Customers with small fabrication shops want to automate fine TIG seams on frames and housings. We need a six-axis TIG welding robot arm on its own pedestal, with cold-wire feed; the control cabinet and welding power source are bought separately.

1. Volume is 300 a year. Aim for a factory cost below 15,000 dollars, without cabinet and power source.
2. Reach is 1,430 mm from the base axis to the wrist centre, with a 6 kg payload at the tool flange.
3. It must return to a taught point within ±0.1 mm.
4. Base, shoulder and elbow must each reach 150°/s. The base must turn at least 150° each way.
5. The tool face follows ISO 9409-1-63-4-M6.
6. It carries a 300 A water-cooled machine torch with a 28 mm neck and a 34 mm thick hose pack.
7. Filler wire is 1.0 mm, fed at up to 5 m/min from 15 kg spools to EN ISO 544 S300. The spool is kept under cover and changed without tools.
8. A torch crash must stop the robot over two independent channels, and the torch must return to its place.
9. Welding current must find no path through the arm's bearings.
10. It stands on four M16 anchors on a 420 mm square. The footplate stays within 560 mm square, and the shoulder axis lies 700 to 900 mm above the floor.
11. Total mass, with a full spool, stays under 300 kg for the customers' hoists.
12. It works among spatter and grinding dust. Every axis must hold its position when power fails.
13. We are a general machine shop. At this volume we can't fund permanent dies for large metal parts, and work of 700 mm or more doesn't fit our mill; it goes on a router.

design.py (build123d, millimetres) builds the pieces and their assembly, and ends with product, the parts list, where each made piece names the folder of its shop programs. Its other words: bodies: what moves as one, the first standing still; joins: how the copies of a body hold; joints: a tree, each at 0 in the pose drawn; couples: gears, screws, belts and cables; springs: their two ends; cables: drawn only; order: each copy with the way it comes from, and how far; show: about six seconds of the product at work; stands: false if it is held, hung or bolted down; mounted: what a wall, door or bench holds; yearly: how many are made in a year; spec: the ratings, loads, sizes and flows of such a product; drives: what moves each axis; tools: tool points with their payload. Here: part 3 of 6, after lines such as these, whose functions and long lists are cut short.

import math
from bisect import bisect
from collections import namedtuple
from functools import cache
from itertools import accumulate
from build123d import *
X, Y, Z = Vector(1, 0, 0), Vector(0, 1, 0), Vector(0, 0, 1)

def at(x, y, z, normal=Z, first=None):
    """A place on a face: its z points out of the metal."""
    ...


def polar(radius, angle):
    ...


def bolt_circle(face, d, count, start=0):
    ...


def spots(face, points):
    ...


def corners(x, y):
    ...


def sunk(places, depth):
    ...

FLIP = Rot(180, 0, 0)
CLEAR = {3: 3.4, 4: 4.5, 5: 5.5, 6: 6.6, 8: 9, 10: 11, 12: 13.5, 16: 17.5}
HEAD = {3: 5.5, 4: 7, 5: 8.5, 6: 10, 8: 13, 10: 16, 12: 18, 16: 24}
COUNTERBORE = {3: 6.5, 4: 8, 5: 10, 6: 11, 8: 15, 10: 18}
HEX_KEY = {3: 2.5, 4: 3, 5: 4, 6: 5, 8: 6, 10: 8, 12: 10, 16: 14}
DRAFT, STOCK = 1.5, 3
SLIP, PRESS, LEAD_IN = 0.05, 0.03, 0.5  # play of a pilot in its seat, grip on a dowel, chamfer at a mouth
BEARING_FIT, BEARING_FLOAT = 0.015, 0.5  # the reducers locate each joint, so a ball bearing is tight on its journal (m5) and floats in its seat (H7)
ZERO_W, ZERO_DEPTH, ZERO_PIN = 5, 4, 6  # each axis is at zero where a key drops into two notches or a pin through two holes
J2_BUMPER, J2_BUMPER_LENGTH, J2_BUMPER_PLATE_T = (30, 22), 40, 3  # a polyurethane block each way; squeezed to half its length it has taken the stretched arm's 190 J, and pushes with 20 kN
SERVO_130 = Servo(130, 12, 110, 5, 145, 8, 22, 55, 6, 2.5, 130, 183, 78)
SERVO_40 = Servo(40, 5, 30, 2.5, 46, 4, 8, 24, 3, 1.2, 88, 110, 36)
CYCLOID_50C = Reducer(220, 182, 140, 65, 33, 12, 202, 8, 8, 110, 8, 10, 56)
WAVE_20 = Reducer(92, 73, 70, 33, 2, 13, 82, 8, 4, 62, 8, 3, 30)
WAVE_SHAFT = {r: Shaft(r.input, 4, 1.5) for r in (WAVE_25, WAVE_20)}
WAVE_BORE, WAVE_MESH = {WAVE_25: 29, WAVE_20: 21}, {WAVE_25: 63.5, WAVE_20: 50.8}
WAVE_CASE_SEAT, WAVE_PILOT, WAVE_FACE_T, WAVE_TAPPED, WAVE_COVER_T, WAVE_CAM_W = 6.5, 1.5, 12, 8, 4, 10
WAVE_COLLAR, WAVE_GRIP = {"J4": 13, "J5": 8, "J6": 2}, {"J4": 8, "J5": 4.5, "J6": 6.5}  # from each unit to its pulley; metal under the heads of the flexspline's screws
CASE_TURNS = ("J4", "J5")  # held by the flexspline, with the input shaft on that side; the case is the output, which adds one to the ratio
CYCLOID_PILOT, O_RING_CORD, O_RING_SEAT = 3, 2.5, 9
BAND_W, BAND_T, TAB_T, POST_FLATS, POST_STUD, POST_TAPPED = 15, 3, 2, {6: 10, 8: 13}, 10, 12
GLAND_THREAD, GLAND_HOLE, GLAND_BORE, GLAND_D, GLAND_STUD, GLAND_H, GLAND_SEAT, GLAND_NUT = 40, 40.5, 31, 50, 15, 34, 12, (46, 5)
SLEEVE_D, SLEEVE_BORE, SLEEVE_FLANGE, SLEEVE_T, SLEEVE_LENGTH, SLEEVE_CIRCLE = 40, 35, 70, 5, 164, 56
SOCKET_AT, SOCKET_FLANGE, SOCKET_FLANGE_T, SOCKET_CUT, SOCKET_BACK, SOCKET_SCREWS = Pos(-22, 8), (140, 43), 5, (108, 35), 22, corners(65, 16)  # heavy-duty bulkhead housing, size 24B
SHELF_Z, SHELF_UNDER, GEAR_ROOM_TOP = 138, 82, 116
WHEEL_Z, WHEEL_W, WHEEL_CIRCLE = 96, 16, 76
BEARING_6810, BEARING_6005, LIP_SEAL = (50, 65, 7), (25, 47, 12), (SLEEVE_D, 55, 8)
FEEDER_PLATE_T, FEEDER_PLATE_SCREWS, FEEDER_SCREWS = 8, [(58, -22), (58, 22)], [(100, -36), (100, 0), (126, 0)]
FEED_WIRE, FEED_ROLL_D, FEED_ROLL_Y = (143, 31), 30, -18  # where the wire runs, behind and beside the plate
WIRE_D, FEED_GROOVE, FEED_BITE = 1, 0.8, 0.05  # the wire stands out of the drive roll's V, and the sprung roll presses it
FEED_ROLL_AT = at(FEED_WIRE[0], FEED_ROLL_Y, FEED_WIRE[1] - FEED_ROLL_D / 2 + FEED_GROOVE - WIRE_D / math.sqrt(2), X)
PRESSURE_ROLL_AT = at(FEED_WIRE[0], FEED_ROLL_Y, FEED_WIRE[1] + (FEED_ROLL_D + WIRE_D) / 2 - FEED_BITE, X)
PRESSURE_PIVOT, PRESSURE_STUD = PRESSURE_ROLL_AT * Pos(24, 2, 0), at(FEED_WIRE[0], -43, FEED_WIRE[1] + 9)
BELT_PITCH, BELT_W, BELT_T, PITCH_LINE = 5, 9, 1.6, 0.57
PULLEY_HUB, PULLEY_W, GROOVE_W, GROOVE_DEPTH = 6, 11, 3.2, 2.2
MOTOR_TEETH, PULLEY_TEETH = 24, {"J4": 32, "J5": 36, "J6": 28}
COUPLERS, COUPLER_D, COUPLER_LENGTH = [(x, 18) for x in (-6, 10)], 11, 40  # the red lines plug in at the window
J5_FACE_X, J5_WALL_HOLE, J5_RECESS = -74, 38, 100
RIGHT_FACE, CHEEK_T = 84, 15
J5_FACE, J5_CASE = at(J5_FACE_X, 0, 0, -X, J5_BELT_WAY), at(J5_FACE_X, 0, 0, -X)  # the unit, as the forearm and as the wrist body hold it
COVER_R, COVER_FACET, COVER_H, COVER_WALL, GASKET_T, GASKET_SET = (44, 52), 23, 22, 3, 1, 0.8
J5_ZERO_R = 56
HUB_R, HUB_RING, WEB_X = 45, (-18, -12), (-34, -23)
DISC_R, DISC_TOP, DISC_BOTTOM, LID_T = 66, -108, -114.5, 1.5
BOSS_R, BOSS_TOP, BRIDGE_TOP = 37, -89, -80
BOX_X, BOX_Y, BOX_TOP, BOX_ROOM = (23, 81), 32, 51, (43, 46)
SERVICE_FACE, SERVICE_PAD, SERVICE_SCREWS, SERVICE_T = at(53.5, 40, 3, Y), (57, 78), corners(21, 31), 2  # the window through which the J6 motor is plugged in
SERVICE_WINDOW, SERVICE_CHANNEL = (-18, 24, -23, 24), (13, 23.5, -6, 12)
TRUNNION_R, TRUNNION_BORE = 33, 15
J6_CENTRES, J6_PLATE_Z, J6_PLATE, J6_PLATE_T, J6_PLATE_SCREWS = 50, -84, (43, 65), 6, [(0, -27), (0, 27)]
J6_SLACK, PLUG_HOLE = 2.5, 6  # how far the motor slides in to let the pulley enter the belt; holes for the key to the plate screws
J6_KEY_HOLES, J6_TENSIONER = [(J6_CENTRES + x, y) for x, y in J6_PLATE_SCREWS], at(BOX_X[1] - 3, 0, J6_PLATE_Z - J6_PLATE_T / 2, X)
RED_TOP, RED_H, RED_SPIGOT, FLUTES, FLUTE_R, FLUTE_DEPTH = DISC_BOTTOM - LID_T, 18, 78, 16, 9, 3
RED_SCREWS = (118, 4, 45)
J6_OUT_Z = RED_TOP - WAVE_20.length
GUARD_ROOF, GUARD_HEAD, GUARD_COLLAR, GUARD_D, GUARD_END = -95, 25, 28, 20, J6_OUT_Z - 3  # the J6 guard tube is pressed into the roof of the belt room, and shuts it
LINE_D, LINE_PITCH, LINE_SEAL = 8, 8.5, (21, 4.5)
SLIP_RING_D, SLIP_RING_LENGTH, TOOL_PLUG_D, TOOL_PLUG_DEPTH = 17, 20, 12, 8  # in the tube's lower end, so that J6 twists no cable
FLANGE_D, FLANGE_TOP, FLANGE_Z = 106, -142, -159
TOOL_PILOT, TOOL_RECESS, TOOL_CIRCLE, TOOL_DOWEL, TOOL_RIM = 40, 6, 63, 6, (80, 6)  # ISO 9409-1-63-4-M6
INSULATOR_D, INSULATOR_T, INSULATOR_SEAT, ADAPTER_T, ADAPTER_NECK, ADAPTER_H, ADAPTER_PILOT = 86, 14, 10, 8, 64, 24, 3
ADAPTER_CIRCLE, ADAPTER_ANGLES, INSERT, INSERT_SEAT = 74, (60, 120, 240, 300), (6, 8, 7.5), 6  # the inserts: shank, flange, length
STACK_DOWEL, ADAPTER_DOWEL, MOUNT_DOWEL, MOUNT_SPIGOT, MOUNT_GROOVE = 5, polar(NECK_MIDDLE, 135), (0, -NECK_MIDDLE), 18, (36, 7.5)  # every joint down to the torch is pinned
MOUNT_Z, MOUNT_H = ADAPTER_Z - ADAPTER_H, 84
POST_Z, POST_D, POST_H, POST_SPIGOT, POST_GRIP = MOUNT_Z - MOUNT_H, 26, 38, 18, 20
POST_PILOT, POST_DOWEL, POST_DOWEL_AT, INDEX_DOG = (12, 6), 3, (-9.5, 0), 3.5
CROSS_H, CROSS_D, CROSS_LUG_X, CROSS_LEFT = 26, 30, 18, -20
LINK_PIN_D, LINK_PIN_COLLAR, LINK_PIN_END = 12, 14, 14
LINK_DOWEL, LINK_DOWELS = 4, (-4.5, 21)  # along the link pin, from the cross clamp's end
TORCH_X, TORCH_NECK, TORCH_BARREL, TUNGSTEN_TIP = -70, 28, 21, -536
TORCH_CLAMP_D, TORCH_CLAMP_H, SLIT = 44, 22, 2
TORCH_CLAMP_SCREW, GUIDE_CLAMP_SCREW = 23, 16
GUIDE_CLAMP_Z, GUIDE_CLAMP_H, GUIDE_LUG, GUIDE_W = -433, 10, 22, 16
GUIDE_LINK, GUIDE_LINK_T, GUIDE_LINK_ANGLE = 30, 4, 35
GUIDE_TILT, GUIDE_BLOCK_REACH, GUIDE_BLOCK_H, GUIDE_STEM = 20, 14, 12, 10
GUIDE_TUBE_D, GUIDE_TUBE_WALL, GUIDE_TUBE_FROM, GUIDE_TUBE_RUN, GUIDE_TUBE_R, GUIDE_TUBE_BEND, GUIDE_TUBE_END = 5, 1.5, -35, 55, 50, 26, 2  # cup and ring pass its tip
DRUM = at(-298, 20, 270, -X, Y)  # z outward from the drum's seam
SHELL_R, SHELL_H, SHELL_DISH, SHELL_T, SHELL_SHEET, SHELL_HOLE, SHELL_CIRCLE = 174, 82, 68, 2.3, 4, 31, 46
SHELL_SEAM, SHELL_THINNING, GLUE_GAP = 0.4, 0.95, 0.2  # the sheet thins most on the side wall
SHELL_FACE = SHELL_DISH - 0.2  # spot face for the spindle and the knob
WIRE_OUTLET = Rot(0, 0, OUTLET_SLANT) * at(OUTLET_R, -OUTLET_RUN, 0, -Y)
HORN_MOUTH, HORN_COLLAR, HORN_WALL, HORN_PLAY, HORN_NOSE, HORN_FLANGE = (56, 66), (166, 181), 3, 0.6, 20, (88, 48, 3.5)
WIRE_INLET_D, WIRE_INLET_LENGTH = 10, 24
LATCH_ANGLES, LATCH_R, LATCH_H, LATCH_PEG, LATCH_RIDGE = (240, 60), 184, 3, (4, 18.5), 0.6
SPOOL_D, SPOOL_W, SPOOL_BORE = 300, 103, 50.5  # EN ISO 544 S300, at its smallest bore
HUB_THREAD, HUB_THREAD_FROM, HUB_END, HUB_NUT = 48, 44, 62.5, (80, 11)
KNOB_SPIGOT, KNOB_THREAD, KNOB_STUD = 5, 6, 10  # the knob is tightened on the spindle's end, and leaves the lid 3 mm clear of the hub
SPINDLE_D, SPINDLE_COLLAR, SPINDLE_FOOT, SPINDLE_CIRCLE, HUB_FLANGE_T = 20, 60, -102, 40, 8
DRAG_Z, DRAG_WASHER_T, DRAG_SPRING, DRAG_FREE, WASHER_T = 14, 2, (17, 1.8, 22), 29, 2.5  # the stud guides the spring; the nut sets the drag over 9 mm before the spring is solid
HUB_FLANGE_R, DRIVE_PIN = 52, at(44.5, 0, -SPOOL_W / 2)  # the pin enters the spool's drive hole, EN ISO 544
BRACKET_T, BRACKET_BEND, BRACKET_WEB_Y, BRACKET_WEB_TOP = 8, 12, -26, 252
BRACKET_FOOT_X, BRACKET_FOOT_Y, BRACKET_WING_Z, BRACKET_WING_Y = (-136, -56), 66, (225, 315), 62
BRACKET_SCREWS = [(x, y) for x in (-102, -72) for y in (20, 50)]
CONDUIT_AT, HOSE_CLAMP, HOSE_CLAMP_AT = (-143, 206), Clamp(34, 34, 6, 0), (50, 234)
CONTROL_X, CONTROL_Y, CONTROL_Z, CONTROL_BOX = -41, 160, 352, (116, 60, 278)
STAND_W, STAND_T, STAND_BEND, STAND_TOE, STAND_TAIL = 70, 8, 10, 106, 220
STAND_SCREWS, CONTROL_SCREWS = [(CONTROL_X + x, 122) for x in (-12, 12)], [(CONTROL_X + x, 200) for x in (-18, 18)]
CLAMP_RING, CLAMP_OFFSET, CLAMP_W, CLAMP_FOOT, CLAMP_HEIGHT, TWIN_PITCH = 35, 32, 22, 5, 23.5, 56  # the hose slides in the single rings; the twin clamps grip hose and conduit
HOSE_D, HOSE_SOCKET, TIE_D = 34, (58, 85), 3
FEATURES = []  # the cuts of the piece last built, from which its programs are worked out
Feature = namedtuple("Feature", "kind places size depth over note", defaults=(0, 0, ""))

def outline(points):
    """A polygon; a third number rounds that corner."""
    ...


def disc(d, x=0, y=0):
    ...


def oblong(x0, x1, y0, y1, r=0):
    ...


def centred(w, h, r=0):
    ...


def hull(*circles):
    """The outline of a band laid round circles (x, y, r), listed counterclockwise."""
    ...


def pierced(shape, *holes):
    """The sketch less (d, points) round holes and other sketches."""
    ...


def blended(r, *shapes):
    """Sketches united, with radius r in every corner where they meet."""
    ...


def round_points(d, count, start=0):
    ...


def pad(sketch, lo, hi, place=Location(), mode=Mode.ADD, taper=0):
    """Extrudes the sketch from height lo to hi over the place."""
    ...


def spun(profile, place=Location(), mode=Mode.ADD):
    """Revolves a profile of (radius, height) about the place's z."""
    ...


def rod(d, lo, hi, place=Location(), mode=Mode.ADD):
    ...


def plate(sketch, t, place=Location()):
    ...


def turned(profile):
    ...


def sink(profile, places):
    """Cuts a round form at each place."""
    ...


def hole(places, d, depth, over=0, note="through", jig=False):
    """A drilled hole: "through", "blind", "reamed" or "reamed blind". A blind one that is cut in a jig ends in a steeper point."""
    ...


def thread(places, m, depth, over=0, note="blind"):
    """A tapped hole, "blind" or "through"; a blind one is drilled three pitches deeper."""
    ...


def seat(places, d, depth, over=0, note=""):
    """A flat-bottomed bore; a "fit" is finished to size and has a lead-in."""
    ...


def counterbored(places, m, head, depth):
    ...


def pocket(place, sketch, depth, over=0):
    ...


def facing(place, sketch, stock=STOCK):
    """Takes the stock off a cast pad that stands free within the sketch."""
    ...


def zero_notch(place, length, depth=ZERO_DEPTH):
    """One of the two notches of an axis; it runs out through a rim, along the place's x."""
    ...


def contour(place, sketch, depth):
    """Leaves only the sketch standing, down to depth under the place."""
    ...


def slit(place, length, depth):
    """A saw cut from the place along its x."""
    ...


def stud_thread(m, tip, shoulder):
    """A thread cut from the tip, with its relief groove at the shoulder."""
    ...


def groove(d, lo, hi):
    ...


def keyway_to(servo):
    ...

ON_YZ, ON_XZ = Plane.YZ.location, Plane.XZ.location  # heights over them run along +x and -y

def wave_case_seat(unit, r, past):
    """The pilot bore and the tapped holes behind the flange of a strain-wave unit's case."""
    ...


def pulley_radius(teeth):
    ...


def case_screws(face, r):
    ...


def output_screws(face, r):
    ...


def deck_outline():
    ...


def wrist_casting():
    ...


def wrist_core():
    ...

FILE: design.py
def make_wrist_body():
    under, end = at(0, 0, DISC_BOTTOM, -Z), at(RIGHT_FACE + BEARING_6005[2], 0, 0, X)
    plate_seat, roof = at(J6_CENTRES, 0, J6_PLATE_Z, -Z), at(0, 0, GUARD_ROOF, -Z)
    with BuildPart() as part:
        add(wrist_casting())
        add(wrist_core(), mode=Mode.SUBTRACT)
        facing(under, oblong(-DISC_R - 1, BOX_X[1] + 1, -DISC_R - 1, DISC_R + 1), STOCK + 1)
        seat([under], RED_SPIGOT + SLIP, 2, note="fit")
        pocket(under, hull((0, 0, 26), (J6_CENTRES, 0, 24)), GUARD_ROOF - DISC_BOTTOM)
        pocket(under, Pos(J6_CENTRES - 1, 0) * centred(J6_PLATE[0] + 4, J6_PLATE[1] + 2, 6), J6_PLATE_Z - DISC_BOTTOM)
        seat([roof], GUARD_COLLAR + 1, 1)
        seat(sunk([roof], 1), GUARD_HEAD, BOSS_TOP - GUARD_ROOF, note="fit")
        thread(spots(plate_seat, J6_PLATE_SCREWS), 4, 9)
        thread(bolt_circle(under, *RED_SCREWS), 4, DISC_TOP - DISC_BOTTOM + 1, note="through")
        facing(J5_CASE * Pos(0, 0, -WAVE_20.neck - WAVE_20.thick), disc(J5_RECESS), STOCK + 1)
        wave_case_seat(J5_CASE, WAVE_20, 2)
        hole([at(WEB_X[0] - 1, 0, -J5_ZERO_R, -X)], ZERO_PIN, WEB_X[1] - WEB_X[0] + 2, 1, "reamed")
        facing(end, disc(BEARING_6005[0] + 10), 2)
        for d, depth in ((BEARING_6005[0] + BEARING_FIT, BEARING_6005[2]), (30, BEARING_6005[2] + 1.5)):
            FEATURES.append(Feature("spigot", [end], (d, 2 * TRUNNION_R + 4), depth))
            pad(pierced(disc(2 * TRUNNION_R + 4), disc(d)), -depth, 1, end, Mode.SUBTRACT)
        hole([end], TRUNNION_BORE, 25)
        counterbored(sunk([J6_TENSIONER], -4), 3, 4, 10)
        pocket(SERVICE_FACE, centred(SERVICE_PAD[0] + 6, SERVICE_PAD[1] + 6, 11), 0, STOCK + 1)
        pocket(SERVICE_FACE, oblong(*SERVICE_WINDOW, 4.5), 20)
        pocket(SERVICE_FACE, oblong(*SERVICE_CHANNEL, 4.5), 38)
        thread(spots(SERVICE_FACE, SERVICE_SCREWS), 4, 9)
    return part.part


def service_outline():
    return pierced(centred(SERVICE_PAD[0] - 2, SERVICE_PAD[1] - 2, 6), (CLEAR[4], SERVICE_SCREWS))


def make_service_cover():
    with BuildPart() as part:
        plate(service_outline(), SERVICE_T)
    return part.part

def make_service_gasket():
    with BuildPart() as part:
        plate(pierced(service_outline(), oblong(*SERVICE_WINDOW, 4.5)), GASKET_T)
    return part.part


def make_j6_motor_plate():
    slots = [oblong(x - 3.25, x + J6_SLACK + 2.25, y - 2.25, y + 2.25, 2.2) for x, y in J6_PLATE_SCREWS]
    with BuildPart() as part:
        plate(pierced(centred(*J6_PLATE, 6), disc(SERVO_40.pilot + 0.3), *slots), J6_PLATE_T)
        thread(bolt_circle(at(0, 0, J6_PLATE_T), SERVO_40.circle, 4, 45), SERVO_40.screw, J6_PLATE_T, note="through")
        thread([at(J6_PLATE[0] / 2, 0, J6_PLATE_T / 2, X)], 3, (J6_PLATE[0] - SERVO_40.pilot) / 2 + 0.2, note="through")
    return part.part


def make_belt_lid():
    with BuildPart() as part:
        plate(pierced(deck_outline(), disc(RED_SPIGOT + 0.5), (CLEAR[4], round_points(*RED_SCREWS)), (PLUG_HOLE, J6_KEY_HOLES)), LID_T)
    return part.part


def make_j6_housing():
    r, spigot, under = WAVE_20, RED_SPIGOT / 2, at(0, 0, -RED_H, -Z)
    bore, top = (r.body + SLIP) / 2, LID_T + 1.5
    with BuildPart() as part:
        turned([(bore + LEAD_IN, -RED_H), (DISC_R - 0.5, -RED_H), (DISC_R, 0.5 - RED_H), (DISC_R, -0.5), (DISC_R - 0.5, 0), (spigot, 0), (spigot, top - LEAD_IN), (spigot - LEAD_IN, top), (bore, top), (bore, LEAD_IN - RED_H)])
        for x, y in round_points(2 * (DISC_R - FLUTE_DEPTH + FLUTE_R), FLUTES, 180 / FLUTES):
            rod(2 * FLUTE_R, -RED_H, 0, Pos(x, y), Mode.SUBTRACT)
        FEATURES.append(Feature("flutes", [under], (FLUTES, DISC_R - FLUTE_DEPTH + FLUTE_R, FLUTE_R), RED_H))
        thread(bolt_circle(under, r.case_circle, r.case_count, 22.5), r.case_screw, 9)
        counterbored(bolt_circle(under, *RED_SCREWS), 4, 6, RED_H)
        hole(spots(under, J6_KEY_HOLES), PLUG_HOLE, RED_H)
        zero_notch(at(0, FLANGE_D / 2 - 3, -RED_H, -Z, Y), 21)
    return part.part


def make_tool_flange():
    """Origin on the tool face."""
    r, top, face = WAVE_20, FLANGE_TOP - FLANGE_Z, J6_OUT_Z - FLANGE_Z
    rim, pilot, tool, bore = FLANGE_D / 2, (r.out + SLIP) / 2, TOOL_PILOT / 2, GUARD_D / 2 + 0.2
    spigot, step = TOOL_RIM[0] / 2, TOOL_RIM[1]
    with BuildPart() as part:
        turned([(tool + LEAD_IN, 0), (spigot - 0.5, 0), (spigot, 0.5), (spigot, step), (rim - 1, step), (rim, step + 1), (rim, top - 1), (rim - 1, top), (r.flange / 2 + 1, top), (r.flange / 2 + 1, face + WAVE_PILOT), (pilot + LEAD_IN, face + WAVE_PILOT),
                (pilot, face + WAVE_PILOT - LEAD_IN), (pilot, face), (bore + LEAD_IN, face), (bore, face - LEAD_IN), (bore, TOOL_RECESS), (tool, TOOL_RECESS), (tool, LEAD_IN)])
        under = at(0, 0, 0, -Z)
        counterbored(output_screws(under, r), r.out_screw, face - WAVE_GRIP["J6"], face)
        thread(bolt_circle(under, TOOL_CIRCLE, 4), 6, face, note="through")
        hole(bolt_circle(under, TOOL_CIRCLE, 1, 45), TOOL_DOWEL + 0.01, 6.5, note="reamed blind")
        zero_notch(at(0, rim - 3, top, Z, Y), 10, 6)
    return part.part


# ======== Torch holder and wire guide ========


def adapter_screws(face):
    return spots(face, [polar(ADAPTER_CIRCLE / 2, angle) for angle in ADAPTER_ANGLES])


def make_insulating_disc():
    rim, pilot, recess, bore, high = INSULATOR_D / 2, (TOOL_PILOT - SLIP) / 2, TOOL_PILOT / 2, 10, TOOL_RECESS - 0.5
    top, under = at(0, 0, 0), at(0, 0, -INSULATOR_T, -Z)
    with BuildPart() as part:
        turned([(recess + LEAD_IN, -INSULATOR_T), (rim, -INSULATOR_T), (rim, 0), (pilot, 0), (pilot, high - LEAD_IN), (pilot - LEAD_IN, high), (bore, high),
                (bore, ADAPTER_PILOT - INSULATOR_T), (recess, ADAPTER_PILOT - INSULATOR_T), (recess, LEAD_IN - INSULATOR_T)])
        seat(bolt_circle(under, TOOL_CIRCLE, 4), 13, INSULATOR_SEAT)
        hole(sunk(bolt_circle(under, TOOL_CIRCLE, 4), INSULATOR_SEAT), CLEAR[6], INSULATOR_T - INSULATOR_SEAT)
        seat(adapter_screws(top), INSERT[1] + 0.2, INSERT_SEAT)
        hole(sunk(adapter_screws(top), INSERT_SEAT), INSERT[0] - 0.1, INSULATOR_T - INSERT_SEAT)
        hole(bolt_circle(top, TOOL_CIRCLE, 1, -45), TOOL_DOWEL - 2 * PRESS, 6.5, note="reamed blind")
        hole([at(*ADAPTER_DOWEL, -INSULATOR_T, -Z)], STACK_DOWEL + 0.02, 6.5, note="reamed blind")
    return part.part


def make_insert_plug():
    """Shuts the recess over an insert, which reaches past the tool flange's rim. Origin on the insert."""
    r, high = INSERT[1] / 2 + 0.15, INSERT_SEAT - 1.2
    with BuildPart() as part:
        turned([(0, 0), (r - 0.5, 0), (r, 0.5), (r, high), (0, high)])
    return part.part


ADAPTER_SET_SCREWS = [Rot(0, 0, a) * at(ADAPTER_NECK / 2, 0, MOUNT_GROOVE[1] - ADAPTER_H, X) for a in (0, 90, 180)]  # their tips stand in the mount's groove


def make_mount_adapter():
    rim, neck, bore, pilot = INSULATOR_D / 2, ADAPTER_NECK / 2, (TOOL_PILOT + SLIP) / 2, (TOOL_PILOT - SLIP) / 2
    high, roof, half = ADAPTER_PILOT - 0.5, MOUNT_SPIGOT + 1 - ADAPTER_H, CLEAR[4] / 2
    with BuildPart() as part:
        turned([(bore + LEAD_IN, -ADAPTER_H), (neck, -ADAPTER_H), (neck, -ADAPTER_T), (rim - 0.5, -ADAPTER_T), (rim, 0.5 - ADAPTER_T), (rim, 0), (pilot, 0), (pilot, high - LEAD_IN), (pilot - LEAD_IN, high),
                (10, high), (10, roof), (bore, roof), (bore, LEAD_IN - ADAPTER_H)])
        for angle in ADAPTER_ANGLES:
            pocket(Rot(0, 0, angle), oblong(ADAPTER_CIRCLE / 2 - half, rim + 4, -half, half, half - 0.1), ADAPTER_T + 0.5)
        thread(ADAPTER_SET_SCREWS, 6, neck - bore + 0.4, note="through")
        hole([at(*ADAPTER_DOWEL, 0), at(*MOUNT_DOWEL, -ADAPTER_H, -Z)], STACK_DOWEL - PRESS, 6, note="reamed blind", jig=True)
    return part.part


def make_torch_post():
    """One long screw draws it up to the mount; a dowel clocks it there, and a dog-point screw clocks the cross clamp on it."""
    outer, spigot, pilot, bore, end = POST_D / 2, (POST_SPIGOT - 0.04) / 2, (POST_PILOT[0] - SLIP) / 2, CLEAR[6] / 2, -POST_H - POST_GRIP
    with BuildPart() as part:
        turned([(bore, end), (spigot - 0.5, end), (spigot, end + 0.5), (spigot, -POST_H), (outer, -POST_H), (outer, 0), (pilot, 0), (pilot, POST_PILOT[1] - LEAD_IN), (pilot - LEAD_IN, POST_PILOT[1]), (bore, POST_PILOT[1])])
        hole([at(*POST_DOWEL_AT, 0)], POST_DOWEL - PRESS, 6, note="reamed blind", jig=True)
        hole([at(0, spigot, -POST_H - CROSS_H / 2, Y)], INDEX_DOG + SLIP, 3, note="blind")
    return part.part


def make_cross_clamp():
    top, front, r = at(0, 0, CROSS_H / 2), at(0, -CROSS_D / 2, 0, -Y), CROSS_H / 2
    with BuildPart() as part:
        pad(oblong(CROSS_LEFT - 2, CROSS_LUG_X + r + 2, -CROSS_D / 2, CROSS_D / 2), -r, r)
        contour(top, blended(4.5, disc(CROSS_D - 0.4), oblong(CROSS_LEFT, CROSS_LUG_X + r, -10, 10)), CROSS_H)
        seat([top], POST_SPIGOT, CROSS_H, note="fit")
        contour(front, outline([(-40, -r), (CROSS_LUG_X + r, -r, r - 0.01), (CROSS_LUG_X + r, r, r - 0.01), (-40, r)]), CROSS_D / 2 + 10.5)
        lug = at(CROSS_LUG_X, -10, 0, -Y)
        seat([lug], COUNTERBORE[6], 4, 5)
        hole(sunk([lug], 4), CLEAR[6], 6, note="blind")
        thread([at(CROSS_LUG_X, 10, 0, Y)], 6, 9.5, 3, "through")
        hole([at(CROSS_LEFT, 0, 0, -X)], LINK_PIN_D, 13.5)
        hole([at(CROSS_LEFT - LINK_DOWELS[0], -10, 0, -Y)], LINK_DOWEL - PRESS, 20, note="reamed")
        thread([at(0, CROSS_D / 2, 0, Y)], 5, (CROSS_D - POST_SPIGOT) / 2 + 0.5, note="through")
        slit(top * Pos(POST_SPIGOT / 2 - 1, 0, 0), CROSS_LUG_X + r, CROSS_H)
    return part.part


def make_link_pin():
    """A dowel through each end holds the torch upright; solder in the cross clamp and retaining compound in the torch clamp take out the play."""
    end, shank = LINK_PIN_COLLAR + LINK_PIN_END, (LINK_PIN_D - 0.04) / 2
    with BuildPart() as part:
        turned([(0, -10), (shank - 0.5, -10), (shank, -9.5), (shank, 0), (10, 0), (11, 1), (11, LINK_PIN_COLLAR - 1), (10, LINK_PIN_COLLAR), (shank, LINK_PIN_COLLAR), (shank, end - 0.5), (shank - 0.5, end), (0, end)])
        hole([at(shank, 0, z, X) for z in LINK_DOWELS], LINK_DOWEL + 0.02, LINK_PIN_D, note="reamed")
    return part.part


def split_clamp(bore, outer, h, screw_y, m, arm, half):
    """A collar with an arm toward +x and two ears behind, which a screw along x draws shut."""
    top, ear, back = at(0, 0, h / 2), 8, screw_y + m + 1
    with BuildPart() as part:
        pad(oblong(-outer / 2 - 2, arm + 2, -outer / 2 - 2, back + 2), -h / 2, h / 2)
        contour(top, blended(3.5, disc(outer), oblong(0, arm, -half, half, 2), oblong(-ear, ear, 0, back, 2)), h)
        seat([top], bore + 0.04, h, note="fit")
        hole([at(-ear, screw_y, 0, -X)], CLEAR[m], ear, 8, "blind")
        thread([at(ear, screw_y, 0, X)], m, ear - 0.5, note="through")
        slit(top * Rot(0, 0, 90) * Pos(bore / 2 - 1, 0, 0), back - bore / 2 + 2, h)
    return part.part


TORCH_ARM = CROSS_LEFT - LINK_PIN_COLLAR - TORCH_X


def make_torch_clamp():
    with BuildPart() as part:
        add(split_clamp(TORCH_NECK, TORCH_CLAMP_D, TORCH_CLAMP_H, TORCH_CLAMP_SCREW + 4, 5, TORCH_ARM, 11))
        hole([at(TORCH_ARM, 0, 0, X)], LINK_PIN_D, LINK_PIN_END + 1, note="blind")
        hole([at(CROSS_LEFT - LINK_DOWELS[1] - TORCH_X, -11, 0, -Y)], LINK_DOWEL - PRESS, 22, note="reamed")
    return part.part


def make_guide_clamp():
    with BuildPart() as part:
        add(split_clamp(TORCH_BARREL, TORCH_BARREL + 8, GUIDE_CLAMP_H, GUIDE_CLAMP_SCREW + 3, 4, GUIDE_LUG + 5, GUIDE_W / 2))
        thread([at(GUIDE_LUG, -GUIDE_W / 2, 0, -Y)], 5, 8)
    return part.part


def make_guide_link():
    with BuildPart() as part:
        plate(pierced(hull((0, 0, 6.5), (GUIDE_LINK, 0, 6.5)), (CLEAR[5], [(0, 0), (GUIDE_LINK, 0)])), GUIDE_LINK_T)
    return part.part


def make_guide_block():
    top = at(0, 0, GUIDE_BLOCK_H / 2)
    with BuildPart() as part:
        pad(oblong(-GUIDE_BLOCK_REACH - 8, 12, -GUIDE_W / 2 - 2, GUIDE_W / 2 + 2), -GUIDE_BLOCK_H / 2, GUIDE_BLOCK_H / 2)
        contour(top, oblong(-GUIDE_BLOCK_REACH - 6, 10, -GUIDE_W / 2, GUIDE_W / 2, 3), GUIDE_BLOCK_H)
        hole([top], GUIDE_STEM, GUIDE_BLOCK_H, note="reamed")
        thread([at(-GUIDE_BLOCK_REACH, -GUIDE_W / 2, 0, -Y)], 5, 8)
        thread([at(10, 0, 0, X)], 4, 5.6, note="through")
    return part.part


HOLDER_TOP, HOLDER_END, HOLDER_HEX, HOLDER_KNURL = 14, -47, (11, 8), (-35, -15)


def make_guide_holder():
    stem, shoulder = (GUIDE_STEM - 0.04) / 2, -GUIDE_BLOCK_H / 2
    with BuildPart() as part:
        turned([(0, HOLDER_END), (5, HOLDER_END), (7, HOLDER_END + 2), (7, shoulder), (stem, shoulder), (stem, HOLDER_TOP - 0.5), (stem - 0.5, HOLDER_TOP), (0, HOLDER_TOP)])
        groove(9, HOLDER_END + HOLDER_HEX[1], HOLDER_KNURL[0])
        groove(10, HOLDER_KNURL[1], HOLDER_KNURL[1] + 4)
        FEATURES.append(Feature("knurl", [], (14, *HOLDER_KNURL)))
        contour(at(0, 0, HOLDER_END, -Z), hexagon(HOLDER_HEX[0]), HOLDER_HEX[1] + 1)
        thread([at(0, 0, HOLDER_TOP)], 6, 7)
        hole([at(0, 0, HOLDER_END, -Z)], GUIDE_TUBE_D + 0.1, GUIDE_TUBE_FROM - HOLDER_END, note="blind")
        hole([at(0, 0, GUIDE_TUBE_FROM, -Z)], 3, 40)
    return part.part


def make_guide_tube():
    with BuildPart() as part:
        with BuildLine(Plane.XZ):
            run = Line((0, 0), (0, -GUIDE_TUBE_RUN))
            bow = JernArc(run @ 1, run % 1, GUIDE_TUBE_R, -GUIDE_TUBE_BEND)
            Line(bow @ 1, bow @ 1 + (bow % 1) * GUIDE_TUBE_END)
        with BuildSketch():
            Circle(GUIDE_TUBE_D / 2)
            Circle(GUIDE_TUBE_D / 2 - GUIDE_TUBE_WALL, mode=Mode.SUBTRACT)
        sweep()
    return part.part


# ======== Spool drum and brackets ========

WING_X = DRUM.position.X - SPINDLE_FOOT
WING_SEAT = at(WING_X, *HOSE_CLAMP_AT, -X, -Z)
WEB_LEFT, WEB_FOOT = WING_X + BRACKET_T + BRACKET_BEND, SHELF_Z + BRACKET_T + BRACKET_BEND
WEB = [(WEB_LEFT, WEB_FOOT + 6, 22), (BRACKET_FOOT_X[0], WEB_FOOT + 6), (BRACKET_FOOT_X[0], WEB_FOOT), (BRACKET_FOOT_X[1], WEB_FOOT), (BRACKET_FOOT_X[1], 215, 30), (-100, BRACKET_WEB_TOP, 30),
       (-157, BRACKET_WEB_TOP, 24), (-157, BRACKET_WING_Z[1], 4), (WEB_LEFT, BRACKET_WING_Z[1])]


def flange_profile(t, r, reach):
    """A flange bent off the edge at x = 0 of a sheet that lies in x > 0, toward +y."""
    return outline([(1, 0), (-r - t, 0, r + t), (-r - t, reach), (-r, reach), (-r, t, r), (1, t)])


def make_spool_bracket():
    t, r = BRACKET_T, BRACKET_BEND
    with BuildPart() as part:
        pad(pierced(outline(WEB), (GLAND_HOLE, [CONDUIT_AT])), -BRACKET_WEB_Y - t, -BRACKET_WEB_Y, ON_XZ)
        pad(flange_profile(t, r, BRACKET_WING_Y - BRACKET_WEB_Y), *BRACKET_WING_Z, Pos(WEB_LEFT, BRACKET_WEB_Y, 0))
        pad(flange_profile(t, r, BRACKET_FOOT_Y - BRACKET_WEB_Y), -BRACKET_FOOT_X[1], -BRACKET_FOOT_X[0], at(0, BRACKET_WEB_Y, WEB_FOOT, -X, Z))
        hole(spots(at(0, 0, SHELF_Z + t), BRACKET_SCREWS), CLEAR[8], t)
        hole(bolt_circle(DRUM * at(0, 0, SPINDLE_FOOT - t, -Z), SPINDLE_CIRCLE, 3), CLEAR[8], t)
        thread([WING_SEAT], HOSE_CLAMP.screw, t, note="through")
    return part.part


def make_control_stand():
    t, r, y = STAND_T, STAND_BEND, CONTROL_Y
    side = [(STAND_TOE, SHELF_Z), (y + t, SHELF_Z, r + t), (y + t, CONTROL_Z - t, r), (STAND_TAIL, CONTROL_Z - t), (STAND_TAIL, CONTROL_Z), (y, CONTROL_Z, r + t), (y, SHELF_Z + t, r), (STAND_TOE, SHELF_Z + t)]
    with BuildPart() as part:
        pad(outline(side), CONTROL_X - STAND_W / 2, CONTROL_X + STAND_W / 2, ON_YZ)
        hole(spots(at(0, 0, SHELF_Z + t), STAND_SCREWS), CLEAR[8], t)
        hole(spots(at(0, 0, CONTROL_Z), CONTROL_SCREWS), CLEAR[6], t)
    return part.part


HUB_Z, SPINDLE_END, SPINDLE_THREAD = -SPOOL_W / 2 - HUB_FLANGE_T, SHELL_FACE - KNOB_SPIGOT, 12


def make_spindle():
    collar, axle, stud, shell = SPINDLE_COLLAR / 2, (SPINDLE_D - 0.1) / 2, SPINDLE_THREAD / 2, -SHELL_FACE
    with BuildPart() as part:
        turned([(0, SPINDLE_FOOT), (collar - 1, SPINDLE_FOOT), (collar, SPINDLE_FOOT + 1), (collar, shell), (SHELL_HOLE / 2 - 0.5, shell), (SHELL_HOLE / 2 - 0.5, HUB_Z), (axle, HUB_Z), (axle, DRAG_Z - 1.5), (axle - 0.5, DRAG_Z - 1),
                (stud, DRAG_Z - 1), (stud, SPINDLE_END - 1.2), (stud - 1.2, SPINDLE_END), (0, SPINDLE_END)])
        stud_thread(SPINDLE_THREAD, SPINDLE_END, DRAG_Z - 1)
        thread(bolt_circle(at(0, 0, SPINDLE_FOOT, -Z), SPINDLE_CIRCLE, 3), 8, 15)
        thread(bolt_circle(at(0, 0, shell), SHELL_CIRCLE, 3, 60), 5, 9)
        thread([at(0, 0, SPINDLE_END)], KNOB_THREAD, KNOB_STUD + 2)
    return part.part


def make_spool_hub():
    barrel, bore, stud = SPOOL_BORE / 2 - 0.15, (SPINDLE_D + 0.1) / 2, HUB_THREAD / 2
    with BuildPart() as part:
        turned([(bore + LEAD_IN, HUB_Z), (HUB_FLANGE_R, HUB_Z), (HUB_FLANGE_R, -SPOOL_W / 2), (barrel, -SPOOL_W / 2), (barrel, HUB_THREAD_FROM - 8), (stud, HUB_THREAD_FROM), (stud, HUB_END - 2), (stud - 2, HUB_END),
                (16, HUB_END), (16, DRAG_Z), (bore, DRAG_Z), (bore, HUB_Z + LEAD_IN)])
        stud_thread(HUB_THREAD, HUB_END, HUB_THREAD_FROM)
        thread([DRIVE_PIN * at(0, 0, -HUB_FLANGE_T, -Z)], 4, HUB_FLANGE_T, note="through")
    return part.part


def make_drag_spring():
    outer, wire, length = DRAG_SPRING
    with BuildPart() as part:
        pad(pierced(disc(outer), disc(outer - 2 * wire)), 0, length)
    return part.part


def shell_profile(less):
    """The drum's skin, or with less its inside: a rim bead, a drafted wall and a dished end."""
    r, h, dish = SHELL_R - SHELL_THINNING * less, SHELL_H - less, SHELL_DISH - less
    return [(0, SHELL_SEAM / 2), (r + 3.5, SHELL_SEAM / 2), (r + 3, 5 - less / 2), (r, 9 - less / 2), (r - 4, h, 22 - less), (108 + less / 3, h, 12 - less), (88 + less / 3, dish, 10 + less), (0, dish)]


def make_drum_shell():
    with BuildPart() as part:
        spun(shell_profile(0))
        spun(shell_profile(SHELL_T), mode=Mode.SUBTRACT)
        dish = at(0, 0, SHELL_DISH)
        seat([dish], SPINDLE_COLLAR + 4, SHELL_DISH - SHELL_FACE, 0.6)
        seat([dish], SHELL_HOLE, SHELL_T)
        hole(bolt_circle(dish, SHELL_CIRCLE, 3, 60), CLEAR[5], SHELL_T)
        pocket(at(SHELL_R, 0, 0, -Z), centred(26, HORN_MOUTH[0] + 2 * HORN_PLAY, 6.5), HORN_MOUTH[1] / 2 + HORN_PLAY)
    return part.part


GLUE_SEAT = [(r, z * (z > SHELL_SEAM), *corner) for r, z, *corner in shell_profile(-GLUE_GAP)]


def make_drum_lug():
    """A ribbed half of the drum's catch; the ribs run out on the shell. Its peg enters the other half, and a clip snaps over the ridges of the two."""
    with BuildPart() as part:
        for y in (-25, -12, 12, 25):
            pad(Pos(0, y) * oblong(SHELL_R - 12, LATCH_R + 7, -1.5, 1.5), 0, 54, taper=0.6)
        pad(outline([(SHELL_R - 14, 0), (LATCH_R + 8, 0), (LATCH_R + 8, 9), (SHELL_R - 1, 54), (SHELL_R - 14, 54)]), -30, 30, ON_XZ, Mode.INTERSECT)
        pad(oblong(SHELL_R - 8, LATCH_R + 8, -28, 28, 3), 0, LATCH_H)
        pad(Pos(LATCH_R, LATCH_H) * outline([(2.5, 0), (7.5, 0), (5, LATCH_RIDGE), (3.5, LATCH_RIDGE)]), -12, 12, ON_XZ)
        spun(GLUE_SEAT, mode=Mode.SUBTRACT)
        pad(disc(LATCH_PEG[0], LATCH_R + 2, LATCH_PEG[1]), 0, -LATCH_H, taper=5)
        hole([at(LATCH_R + 2, -LATCH_PEG[1], LATCH_H)], LATCH_PEG[0] + 0.5, LATCH_H)
    return part.part


def horn_funnel(less):
    """The horn's outside, or with less its inside: a collar through the drum's wall that narrows to the wire guide."""
    mouth, nose = centred(*[side - 2 * less for side in HORN_MOUTH]), centred(HORN_NOSE - 2 * less, HORN_NOSE - 2 * less)
    with BuildPart() as part:
        pad(mouth, HORN_COLLAR[0] - less, HORN_COLLAR[1], ON_YZ)
        loft([ON_YZ * Pos(0, 0, HORN_COLLAR[1]) * mouth, WIRE_OUTLET * nose], ruled=True)
    return part.part


def make_wire_horn():
    """Holds the wire guide well off the spool. Its saddle is cemented to the fixed shell, and the lid's notch slides over its collar."""
    length, high, t = HORN_FLANGE
    with BuildPart() as part:
        spun(shell_profile(-t))
        pad(oblong(SHELL_R - 20, SHELL_R + 20, -length / 2, length / 2), 1, high, mode=Mode.INTERSECT)
        spun(GLUE_SEAT, mode=Mode.SUBTRACT)
        add(horn_funnel(0))
        pad(centred(HORN_NOSE, HORN_NOSE), 0, WIRE_INLET_LENGTH, WIRE_OUTLET)
        add(horn_funnel(HORN_WALL), mode=Mode.SUBTRACT)
        rod(WIRE_INLET_D + 0.2, 0, WIRE_INLET_LENGTH, WIRE_OUTLET, Mode.SUBTRACT)
    return part.part


# ======== Bought parts, to their catalogue sizes ========


def hexagon(across_flats):
    return outline(round_points(across_flats / math.cos(math.pi / 6), 6))


def drill_out(places, d, depth):
    sink([(0, 0), (d / 2, 0), (d / 2, -depth), (0, -depth)], places)


@cache
def make_screw(kind, m, length):
    """ISO4762 cap screw, ISO7380 button screw or ISO4026 set screw."""
    r, tip = m / 2, min(0.12 * m, 0.6)
    heads = {"ISO4762": [(HEAD[m] / 2, 0), (HEAD[m] / 2, 0.9 * m), (HEAD[m] / 2 - 0.09 * m, m), (0, m)],
             "ISO7380": [(min(0.95 * m, 0.5 * m + 3), 0), (min(0.95 * m, 0.5 * m + 3), 0.1 * m), (0.75 * m, 0.34 * m), (0.42 * m, 0.55 * m), (0, 0.55 * m)], "ISO4026": [(0, 0)]}
    top, key = heads[kind][-1][1], HEX_KEY[m] if kind == "ISO4762" else 0.55 * m
    with BuildPart() as part:
        spun([(0, -length), (r - tip, -length), (r, tip - length), (r, 0), *heads[kind]])
        pad(hexagon(key), top - (0.55 if kind == "ISO4762" else 0.4) * m, top, mode=Mode.SUBTRACT)
    return part.part


def make_dowel(d, length):
    with BuildPart() as part:
        spun([(0, 0), (0.4 * d, 0), (d / 2, 0.1 * d), (d / 2, length - 0.1 * d), (0.4 * d, length), (0, length)])
    return part.part


def make_ring(bore, outer, lo, hi):
    with BuildPart() as part:
        pad(pierced(disc(outer), disc(bore)), lo, hi)
    return part.part


def make_nut(bore, across_flats, h):
    with BuildPart() as part:
        pad(pierced(hexagon(across_flats), disc(bore)), 0, h)
    return part.part


def make_lock_nut(m, across_flats, h):
    """ISO7040, with its nylon insert."""
    with BuildPart() as part:
        add(make_nut(m, across_flats, h))
        add(make_ring(m, 0.9 * across_flats, h, h + 0.3 * m))
    return part.part


def make_earth_lug():
    with BuildPart() as part:
        pad(pierced(hull((0, 0, 5), (10, 0, 2.5)), disc(5.3)), 0, 1)
        pad(oblong(7, 13, -2.5, 2.5), 0, 5)
    return part.part


def make_post(m, length, stud):
    """A hexagon spacer, with a stud or a second thread in its foot."""
    with BuildPart() as part:
        pad(hexagon(POST_FLATS[m]), 0, length)
        drill_out([at(0, 0, length)] + [FLIP] * (not stud), m, POST_TAPPED)
        if stud:
            rod(m, -POST_STUD, 0)
    return part.part


def make_cable_clamp(c):
    """Origin under the screw, which draws the two ends of the band together."""
    ring = at(c.reach, 0, TAB_T / 2, Y)
    with BuildPart() as part:
        pad(pierced(oblong(-BAND_W / 2, c.reach, -BAND_W / 2, BAND_W / 2, 3), disc(CLEAR[c.screw])), 0, TAB_T)
        rod(c.bore + 2 * BAND_T, -BAND_W / 2, BAND_W / 2, ring)
        rod(c.bore, -BAND_W / 2, BAND_W / 2, ring, Mode.SUBTRACT)
    return part.part


def make_dog_screw():
    with BuildPart() as part:
        spun([(0, 0), (INDEX_DOG / 2, 0), (INDEX_DOG / 2, 2.5), (2.5, 2.5), (2.5, 8), (0, 8)])
        pad(hexagon(2.5), 6, 8, mode=Mode.SUBTRACT)
    return part.part


def make_insert():
    shank, flange, length = INSERT
    return make_round([(2, -length), (shank / 2, -length), (shank / 2, 0), (flange / 2, 0), (flange / 2, 1), (2, 1)])


def make_round(profile):
    with BuildPart() as part:
        spun(profile)
    return part.part


def make_o_ring(bore, cord):
    with BuildPart() as part:
        Torus((bore + cord) / 2, cord / 2)
    return part.part


def make_bearing_ring(size, inner):
    bore, outer, width = size
    split, ball = bore / 2 + 0.16 * (outer - bore), 0.06 * (outer - bore)
    track = lambda r: [(r, width / 2 - 2 * ball), (r - ball, width / 2 - ball), (r - ball, width / 2 + ball), (r, width / 2 + 2 * ball)]
    edge = bore / 2 if inner else outer / 2
    race = split if inner else split + 0.05
    return make_round([(edge, 0), (race, 0), *track(race), (race, width), (edge, width)])


def make_lip_seal():
    bore, outer, width = LIP_SEAL
    return make_round([(bore / 2 - 0.2, 1), (bore / 2 + 2, 1), (bore / 2 + 2.5, width - 2), (outer / 2 - 2, width - 2), (outer / 2 - 2, 0), (outer / 2 + 0.1, 0), (outer / 2 + 0.1, width), (bore / 2 + 1, width), (bore / 2 - 0.2, 3)])


ENCODER_PLUG = {False: at(16, 0, -SERVO_130.length, -Z), True: at(0, SERVO_130.cap / 2, 26 - SERVO_130.length, Y, Z)}  # on the end, or on the side of an upright motor


def servo_inside(s):
    """Bore of the housing, air gap, and where stator and brake end."""
    return 0.86 * s.frame, 0.5 * s.frame, -0.64 * s.body, 7 - s.body


def servo_sockets(s):
    """Where the power and the encoder socket of a small motor stand."""
    high = 1 if s is SERVO_40 else s.frame / 10
    return [at(s.frame / 2 + high, 0, z, X) for z in (14 - s.body, -(s.body + s.length) / 2)]


def make_servo_housing(s, upright):
    room, _, seam, rear = servo_inside(s)
    bar, cap_mid = 0.3 * s.frame, -(s.body + s.length) / 2
    with BuildPart() as part:
        pad(centred(s.frame, s.frame), -s.flange, 0)
        rod(s.circle + 2 * s.screw, -s.flange, 0, mode=Mode.INTERSECT)
        drill_out(bolt_circle(Location(), s.circle, 4, 45), CLEAR[s.screw], s.flange)
        rod(s.pilot, 0, s.spigot)
        rod(s.frame - 2, -s.body, -s.flange)
        for turn in (0, 90):
            pad(centred(s.frame - 1, 2 * bar - 2, 2), -s.body, -s.flange, Rot(0, 0, turn))
            pad(centred(s.frame, 2 * bar, 1), -s.body, s.flange - 2 - s.body, Rot(0, 0, turn))
        pad(centred(s.cap, s.cap, s.cap / 5), -s.length, -s.body)
        fillet(part.edges().group_by(Axis.Z)[0], s.cap / 20)
        if s is SERVO_130:
            for turn in range(0, 360, 90):
                for y in (-bar + 9, bar - 9):
                    pad(oblong(s.frame / 2 - 3, s.frame, y - 3, y + 3), s.flange + 2 - s.body, -s.flange - 4, Rot(0, 0, turn), Mode.SUBTRACT)
            for corner in spots(Pos(0, 0, -s.body - 8), corners(s.cap / 2 - 6, s.cap / 2 - 6)):  # the cap's screws, each in its flute
                rod(13, s.body - s.length, 0, corner, Mode.SUBTRACT)
                rod(HEAD[4], -4, 0, corner)
                pad(hexagon(HEX_KEY[4]), -4, -1.5, corner, Mode.SUBTRACT)
            pad(centred(60, 36, 2), -1, 0.5, at(0.5 - s.frame / 2, 0, -0.6 * s.body, -X, Z))  # rating plate
            pad(oblong(s.cap / 2 - 2, 72, -19, 19, 2), cap_mid - 18, cap_mid + 20)
            spun([(0, 70), (16, 70), (16, 92), (13, 94), (13, 100), (0, 100)], at(0, 0, cap_mid, X))
            spun([(0, -17), (15, -17, 6), (15, 24), (17, 24), (17, 42), (0, 42)], at(108, 0, cap_mid, -Y))
            if not upright:
                pad(oblong(-s.cap / 2 - 16, 2 - s.cap / 2, -s.cap / 2, -6, 4), 1 - s.length, -s.body - 6)  # the brake's terminal box
            spun([(0, 0), (13, 0), (10, 5), (10, 16), (0, 16)], ENCODER_PLUG[upright])
            spun([(0, -15), (13, -15, 6), (13, 20), (14.5, 20), (14.5, 34), (0, 34)], ENCODER_PLUG[upright] * at(0, 0, 23, Y))
        else:
            for socket in servo_sockets(s):
                pad(centred(18, 18, 1), s.cap / 2 - 2 - socket.position.X, 0, socket)
                rod(12, -3, 0, socket, Mode.SUBTRACT)
        drill_out(bolt_circle(Pos(0, 0, -s.body), s.circle, 4, 45), HEAD[s.screw] + 2, s.length)
        if s.frame >= 80:
            pad(pierced(disc(2 * s.frame), disc(s.frame - 3), centred(s.frame - 2, 2 * bar - 3), centred(2 * bar - 3, s.frame - 2)), seam - 1, seam, mode=Mode.SUBTRACT)  # where the brake's housing joins
            pad(pierced(centred(s.cap + 1, s.cap + 1, s.cap / 5), centred(s.cap - 1, s.cap - 1, s.cap / 5)), 4.5 - s.length, 5.5 - s.length, mode=Mode.SUBTRACT)  # seam of the encoder's lid
            pad(pierced(disc(s.pilot + 7.6), disc(s.pilot + 2)), -1.6, 0, mode=Mode.SUBTRACT)
        rod(room, rear, -s.flange - 2, mode=Mode.SUBTRACT)
        rod(0.75 * s.cap, 4 - s.length, -s.body, mode=Mode.SUBTRACT)
        rod(s.shaft + 6.1, -s.body, s.spigot, mode=Mode.SUBTRACT)
    return part.part


def make_motor_plug():
    with BuildPart() as part:
        pad(centred(16, 16, 2), 0, 13)
        rod(12.01, -2.5, 0)
    return part.part


def make_servo_stator(s):
    room, gap, end, _ = servo_inside(s)
    start, coil = -s.flange - 3, 0.07 * s.body
    return make_round([(gap / 2 + 2, start), (room / 2 - 2, start), (room / 2 - 2, start - coil), (room / 2, start - coil), (room / 2, end + coil), (room / 2 - 2, end + coil), (room / 2 - 2, end),
                       (gap / 2 + 2, end), (gap / 2 + 2, end + coil), (gap / 2, end + coil), (gap / 2, start - coil), (gap / 2 + 2, start - coil)])


def make_servo_brake(s):
    room, _, end, rear = servo_inside(s)
    return make_ring(s.shaft + 7, room - 4, rear, end - 4)


def make_servo_encoder(s):
    return make_ring(0.4 * s.shaft + 0.2, 0.65 * s.cap, -s.body - 0.55 * (s.length - s.body), -s.body)


def make_servo_rotor(s):
    _, gap, end, _ = servo_inside(s)
    r, journal, tail, coil, shoulder = s.shaft / 2, s.shaft / 2 + 3, 0.2 * s.shaft, 0.07 * s.body, s.spigot + 1
    with BuildPart() as part:
        spun([(0, s.reach), (r - 0.5, s.reach), (r, s.reach - 0.5), (r, shoulder), (journal, shoulder), (journal, -s.flange - 3 - coil), (gap / 2 - 0.5, -s.flange - 3 - coil), (gap / 2 - 0.5, end + coil),
              (journal, end + coil), (journal, 1 - s.body), (tail, 1 - s.body), (tail, -s.body - 10), (0, -s.body - 10)])
        pad(oblong(0, r + s.key_high, 0.01 - s.key / 2, s.key / 2 - 0.01), s.reach - max(19, 0.7 * s.reach), s.reach - 2)
        if s.frame >= 80:
            drill_out([at(0, 0, s.reach)], s.screw, 20)
    return part.part

def make_cycloid_case(r, start):
    out, body, flange, back, groove = r.out / 2 + 0.3, r.body / 2, r.flange / 2, -r.neck - r.thick, -r.neck - r.thick - O_RING_SEAT
    with BuildPart() as part:
        spun([(out, -6), (body, -6), (body, -r.neck), (flange, -r.neck), (flange, back), (body, back), (body, groove + 1.7), (body - 2, groove + 1.7), (body - 2, groove - 1.7), (body, groove - 1.7),
              (body, 1 - r.length), (body - 1, -r.length), (out, -r.length)])
        drill_out(bolt_circle(Pos(0, 0, -r.neck), r.case_circle, r.case_count, start), CLEAR[r.case_screw], r.thick)
    return part.part


def make_cycloid_carrier(r):
    with BuildPart() as part:
        spun([(r.input / 2 + 0.5, 0), (r.out / 2 - 0.5, 0), (r.out / 2, -0.5), (r.out / 2, -r.length), (r.input / 2 + 0.5, -r.length)])
        if r is CYCLOID_50C:
            pad(pierced(disc(r.input + 2), disc(48)), -20, 0)
        drill_out(bolt_circle(Location(), r.out_circle, r.out_count, 22.5), r.out_screw, 24)
    return part.part


def make_input_gear(r, s, output):
    """In the motor's coordinates; output is how far the reducer's face lies from the motor's."""
    with BuildPart() as part:
        spun([(s.shaft / 2 + 0.01, s.spigot + 2), (r.input / 2, s.spigot + 2), (r.input / 2, output - 6), (HEAD[s.screw] / 2 + 1, output - 6), (HEAD[s.screw] / 2 + 1, s.reach + 8), (CLEAR[s.screw] / 2, s.reach + 8),
              (CLEAR[s.screw] / 2, s.reach), (s.shaft / 2 + 0.01, s.reach)])
        pad(oblong(0, keyway_to(s), -s.key / 2, s.key / 2), 0, s.reach, mode=Mode.SUBTRACT)
    return part.part


def make_centre_gear():
    tube, bore, journal = CYCLOID_50C.input / 2, SLEEVE_D / 2 + 1, (BEARING_6810[0] + BEARING_FIT) / 2
    with BuildPart() as part:
        spun([(bore, 18), (tube, 18), (tube, WHEEL_Z - 14), (45, WHEEL_Z - 14), (45, WHEEL_Z), (tube, WHEEL_Z), (tube, WHEEL_Z + WHEEL_W - 1), (journal + 2, WHEEL_Z + WHEEL_W), (journal + 2, GEAR_ROOM_TOP),
              (journal, GEAR_ROOM_TOP), (journal, GEAR_ROOM_TOP + 6), (journal - 0.5, GEAR_ROOM_TOP + 6.5), (bore, GEAR_ROOM_TOP + 6.5)])
        drill_out(bolt_circle(Pos(0, 0, WHEEL_Z), WHEEL_CIRCLE, 6), 6, 14)
    return part.part


def make_wave_case(r, axis):
    """Outer ring of the crossed-roller bearing, circular spline and rear cover."""
    out, back, mesh, cover = r.out / 2 + 0.2, -r.neck - r.thick, WAVE_MESH[r] / 2 + 0.2, WAVE_COVER_T - r.length
    bore = WAVE_BORE[r] / 2 if axis in CASE_TURNS else r.input / 2 + 0.2
    with BuildPart() as part:
        spun([(out, -r.neck), (r.flange / 2, -r.neck), (r.flange / 2, back), (r.body / 2, back), (r.body / 2, 0.5 - r.length), (r.body / 2 - 0.5, -r.length), (bore, -r.length), (bore, cover),
              (mesh, cover), (mesh, -WAVE_FACE_T - 0.2), (out, -WAVE_FACE_T - 0.2)])
        screws = case_screws(Pos(0, 0, -r.neck), r)
        drill_out(screws, CLEAR[r.case_screw], r.thick)
        drill_out(screws, HEAD[r.case_screw] + 0.6, WAVE_CASE_SEAT - r.neck)
    return part.part


def make_flexspline(r, axis):
    """The thin cup, with the tapped face that runs in the crossed-roller bearing."""
    room, mesh, lip = r.input / 2 + 0.2, WAVE_MESH[r] / 2, WAVE_COVER_T + 0.5 - r.length
    bore = [(room, 0)] if axis in CASE_TURNS else [(room, -WAVE_COVER_T), (WAVE_BORE[r] / 2, -WAVE_COVER_T), (WAVE_BORE[r] / 2, 0)]
    with BuildPart() as part:
        spun([*bore, (r.out / 2 - 0.3, 0), (r.out / 2, -0.3), (r.out / 2, -WAVE_FACE_T), (mesh, -WAVE_FACE_T), (mesh, lip), (mesh - 1, lip), (mesh - 1, -WAVE_FACE_T), (room, -WAVE_FACE_T)])
        drill_out(output_screws(Location(), r), r.out_screw, WAVE_TAPPED)
    return part.part


def shaft_shoulder(r, axis):
    """Where the pulley stops on a strain-wave unit's shaft."""
    return (Location() if axis in CASE_TURNS else at(0, 0, -r.length, -Z)) * Pos(0, 0, WAVE_COLLAR[axis])


def make_wave_generator(r, axis):
    key, shoulder, collar, end, cam = WAVE_SHAFT[r], shaft_shoulder(r, axis), WAVE_COLLAR[axis], PULLEY_HUB + PULLEY_W, WAVE_COVER_T + 0.2 - r.length
    with BuildPart() as part:
        rod(r.input, cam - collar, end, shoulder)
        rod(WAVE_MESH[r] - 2.4, cam, cam + WAVE_CAM_W)
        rod(r.input + 5, cam, -WAVE_FACE_T - 0.2)
        rod(r.input + 5, 0.5 - collar, 0, shoulder)
        pad(oblong(0, r.input / 2 + key.key_high, 0.01 - key.key / 2, key.key / 2 - 0.01), 0, end - 1, shoulder)
        rod(WAVE_BORE[r], -r.length - collar, end, shoulder, Mode.SUBTRACT)
    return part.part


def tool_plug_outline(d):
    return pierced(disc(d), oblong(d / 2 - 1, d, -d, d))


def make_slip_ring_rotor():
    """Origin on the end of the stator; its keyed plug enters the collision mount."""
    with BuildPart() as part:
        pad(tool_plug_outline(TOOL_PLUG_D + 0.02), MOUNT_Z + MOUNT_SPIGOT - TOOL_PLUG_DEPTH - GUARD_END, -0.5)
        rod(SLIP_RING_D / 2 - 0.1, -0.5, SLIP_RING_LENGTH - 3.5)
    return part.part


def make_slip_ring_stator():
    r, bore = SLIP_RING_D / 2 + 0.05, SLIP_RING_D / 4
    return make_round([(bore, 0), (r, 0), (r, SLIP_RING_LENGTH - 1), (r - LEAD_IN, SLIP_RING_LENGTH), (0, SLIP_RING_LENGTH), (0, SLIP_RING_LENGTH - 3), (bore, SLIP_RING_LENGTH - 3)])


def make_line_seal():
    with BuildPart() as part:
        pad(pierced(disc(LINE_SEAL[0] + 1.2), (LINE_D, round_points(LINE_PITCH, 2))), -LINE_SEAL[1], 0)
    return part.part


def make_coupler():
    """A plug in its socket; the coupling nut lies on the window seal."""
    r, half = COUPLER_D / 2, COUPLER_LENGTH / 2
    return make_round([(0, -half), (r - 2, -half), (r, 6 - half), (r, 0), (r + 1.5, 0), (r + 1.5, 7), (r, 7), (r, half - 1), (r - 1, half), (0, half)])


def make_belt(teeth, centres):
    # the belt's back only; its teeth lie in the pulleys' grooves
    band = lambda t: hull((0, 0, pulley_radius(teeth) + t), (centres, 0, pulley_radius(MOTOR_TEETH) + t))
    with BuildPart() as part:
        pad(pierced(band(BELT_T), band(0)), -BELT_W / 2, BELT_W / 2)
    return part.part


def make_bumper(b):
    pin = (b.pin + PRESS) / 2  # H7/r6
    return make_round([(0, -b.deep), (pin - 1, -b.deep), (pin, 1 - b.deep), (pin, 0), (b.sleeve / 2, 0), (b.sleeve / 2, b.high, 2), (0, b.high)])


def make_buffer(bore, lo, hi):
    with BuildPart() as part:
        pad(pierced(centred(*J2_BUMPER, 3), disc(bore)), lo, hi)
    return part.part


def make_earth_box():
    with BuildPart() as part:
        pad(centred(76, 72, 8), 0, 44)
        fillet(part.edges().group_by(Axis.Z)[-1], 6)
        pad(pierced(centred(108, 20, 6), (CLEAR[6], [(-46, 0), (46, 0)])), 0, 3)
    return part.part


def make_socket():
    """The housing with its locking pins, and six modules in a row."""
    length, width = SOCKET_CUT
    with BuildPart() as part:
        pad(pierced(centred(*SOCKET_FLANGE, 4), (CLEAR[4], SOCKET_SCREWS)), 0, SOCKET_FLANGE_T)
        pad(centred(length - 2, width - 1, 2), -SOCKET_BACK, 0)
        pad(pierced(centred(length + 12, SOCKET_FLANGE[1], 5), centred(length + 4, width + 1, 2)), SOCKET_FLANGE_T, 29)
        for k in range(6):
            pad(Pos(14.7 * (k - 2.5), 0) * centred(14, width - 3, 1), SOCKET_FLANGE_T, 20)
        for x in (-44, 44):
            rod(5, -SOCKET_FLANGE[1] / 2 - 4, SOCKET_FLANGE[1] / 2 + 4, at(x, 0, 18, Y))
    return part.part


def make_gland():
    bore, conduit = GLAND_BORE / 2, HOSE_D / 2
    with BuildPart() as part:
        spun([(bore, -GLAND_STUD), (GLAND_THREAD / 2, -GLAND_STUD), (GLAND_THREAD / 2, 0), (GLAND_D / 2, 0), (GLAND_D / 2, GLAND_H, 2), (conduit, GLAND_H), (conduit, GLAND_SEAT), (bore, GLAND_SEAT)])
    return part.part


def make_hose_guide():
    half, end = CLAMP_OFFSET / 2, CLAMP_W / 2
    with BuildPart() as part:
        pad(pierced(oblong(-end, end, -half - 10, half + 8, 2), (CLEAR[6], [(0, half)])), 0, CLAMP_FOOT)
        pad(Pos(-half, CLAMP_HEIGHT) * pierced(disc(CLAMP_RING + 7), disc(CLAMP_RING)), -end, end, ON_YZ)
    return part.part


def make_twin_clamp():
    with BuildPart() as part:
        pad(pierced(centred(CLAMP_W, TWIN_PITCH + 20, 2), disc(CLEAR[6])), 0, CLAMP_FOOT)
        for side in (-1, 1):
            pad(Pos(side * TWIN_PITCH / 2, CLAMP_HEIGHT) * pierced(disc(CLAMP_RING + 7), disc(HOSE_D)), -CLAMP_W / 2, CLAMP_W / 2, ON_YZ)
    return part.part


def make_feed_drive():
    """Over the feeder plate: gear case, motor, wire guides, and the pivot and the stud of the pressure arm."""
    wire_x, wire_z = FEED_WIRE
    with BuildPart() as part:
        pad(oblong(88, wire_x - 7, -48, 12, 5), 0, 64)
        spun([(0, 60), (25, 60), (25, 118, 4), (0, 118)], Pos(112, -18, 0))
        for y0, y1, tip in ((-48, -36, -58), (0, 12, 22)):
            pad(oblong(wire_x - 12, wire_x + 7, y0, y1), wire_z - 9, wire_z + 9)
            rod(11, *sorted((y0, tip)), at(wire_x, 0, wire_z, Y))
        spun([(0, -8), (4.5, -8), (4.5, 7.5), (3, 7.5), (3, 11.5), (4.5, 11.5), (4.5, 13), (0, 13)], PRESSURE_PIVOT)
        rod(5, 0, 36, PRESSURE_STUD)
        rod(2, -60, 24, at(wire_x, 0, wire_z, Y), Mode.SUBTRACT)
        rod(10.1, -30, 0, FEED_ROLL_AT, Mode.SUBTRACT)
        drill_out(spots(FLIP, [(x, -y) for x, y in FEEDER_SCREWS]), 6, 11)
    return part.part


def make_feed_roll():
    r = FEED_ROLL_D / 2
    return make_round([(0, -28), (5, -28), (5, -6), (r, -6), (r, -FEED_GROOVE), (r - FEED_GROOVE, 0), (r, FEED_GROOVE), (r, 6), (0, 6)])


def make_pressure_arm():
    """Carries the pressure roll from its pivot; the spring bears on its nose."""
    with BuildPart() as part:
        pad(pierced(hull((-25, -1, 5), (24, 2, 6)), disc(6.05, 24, 2)), 7.5, 11.5, PRESSURE_ROLL_AT)
        rod(8, -6, 8, PRESSURE_ROLL_AT)
        pad(pierced(oblong(-6, 9, -6, 6, 1), disc(6)), 3, 7, PRESSURE_STUD)
    return part.part
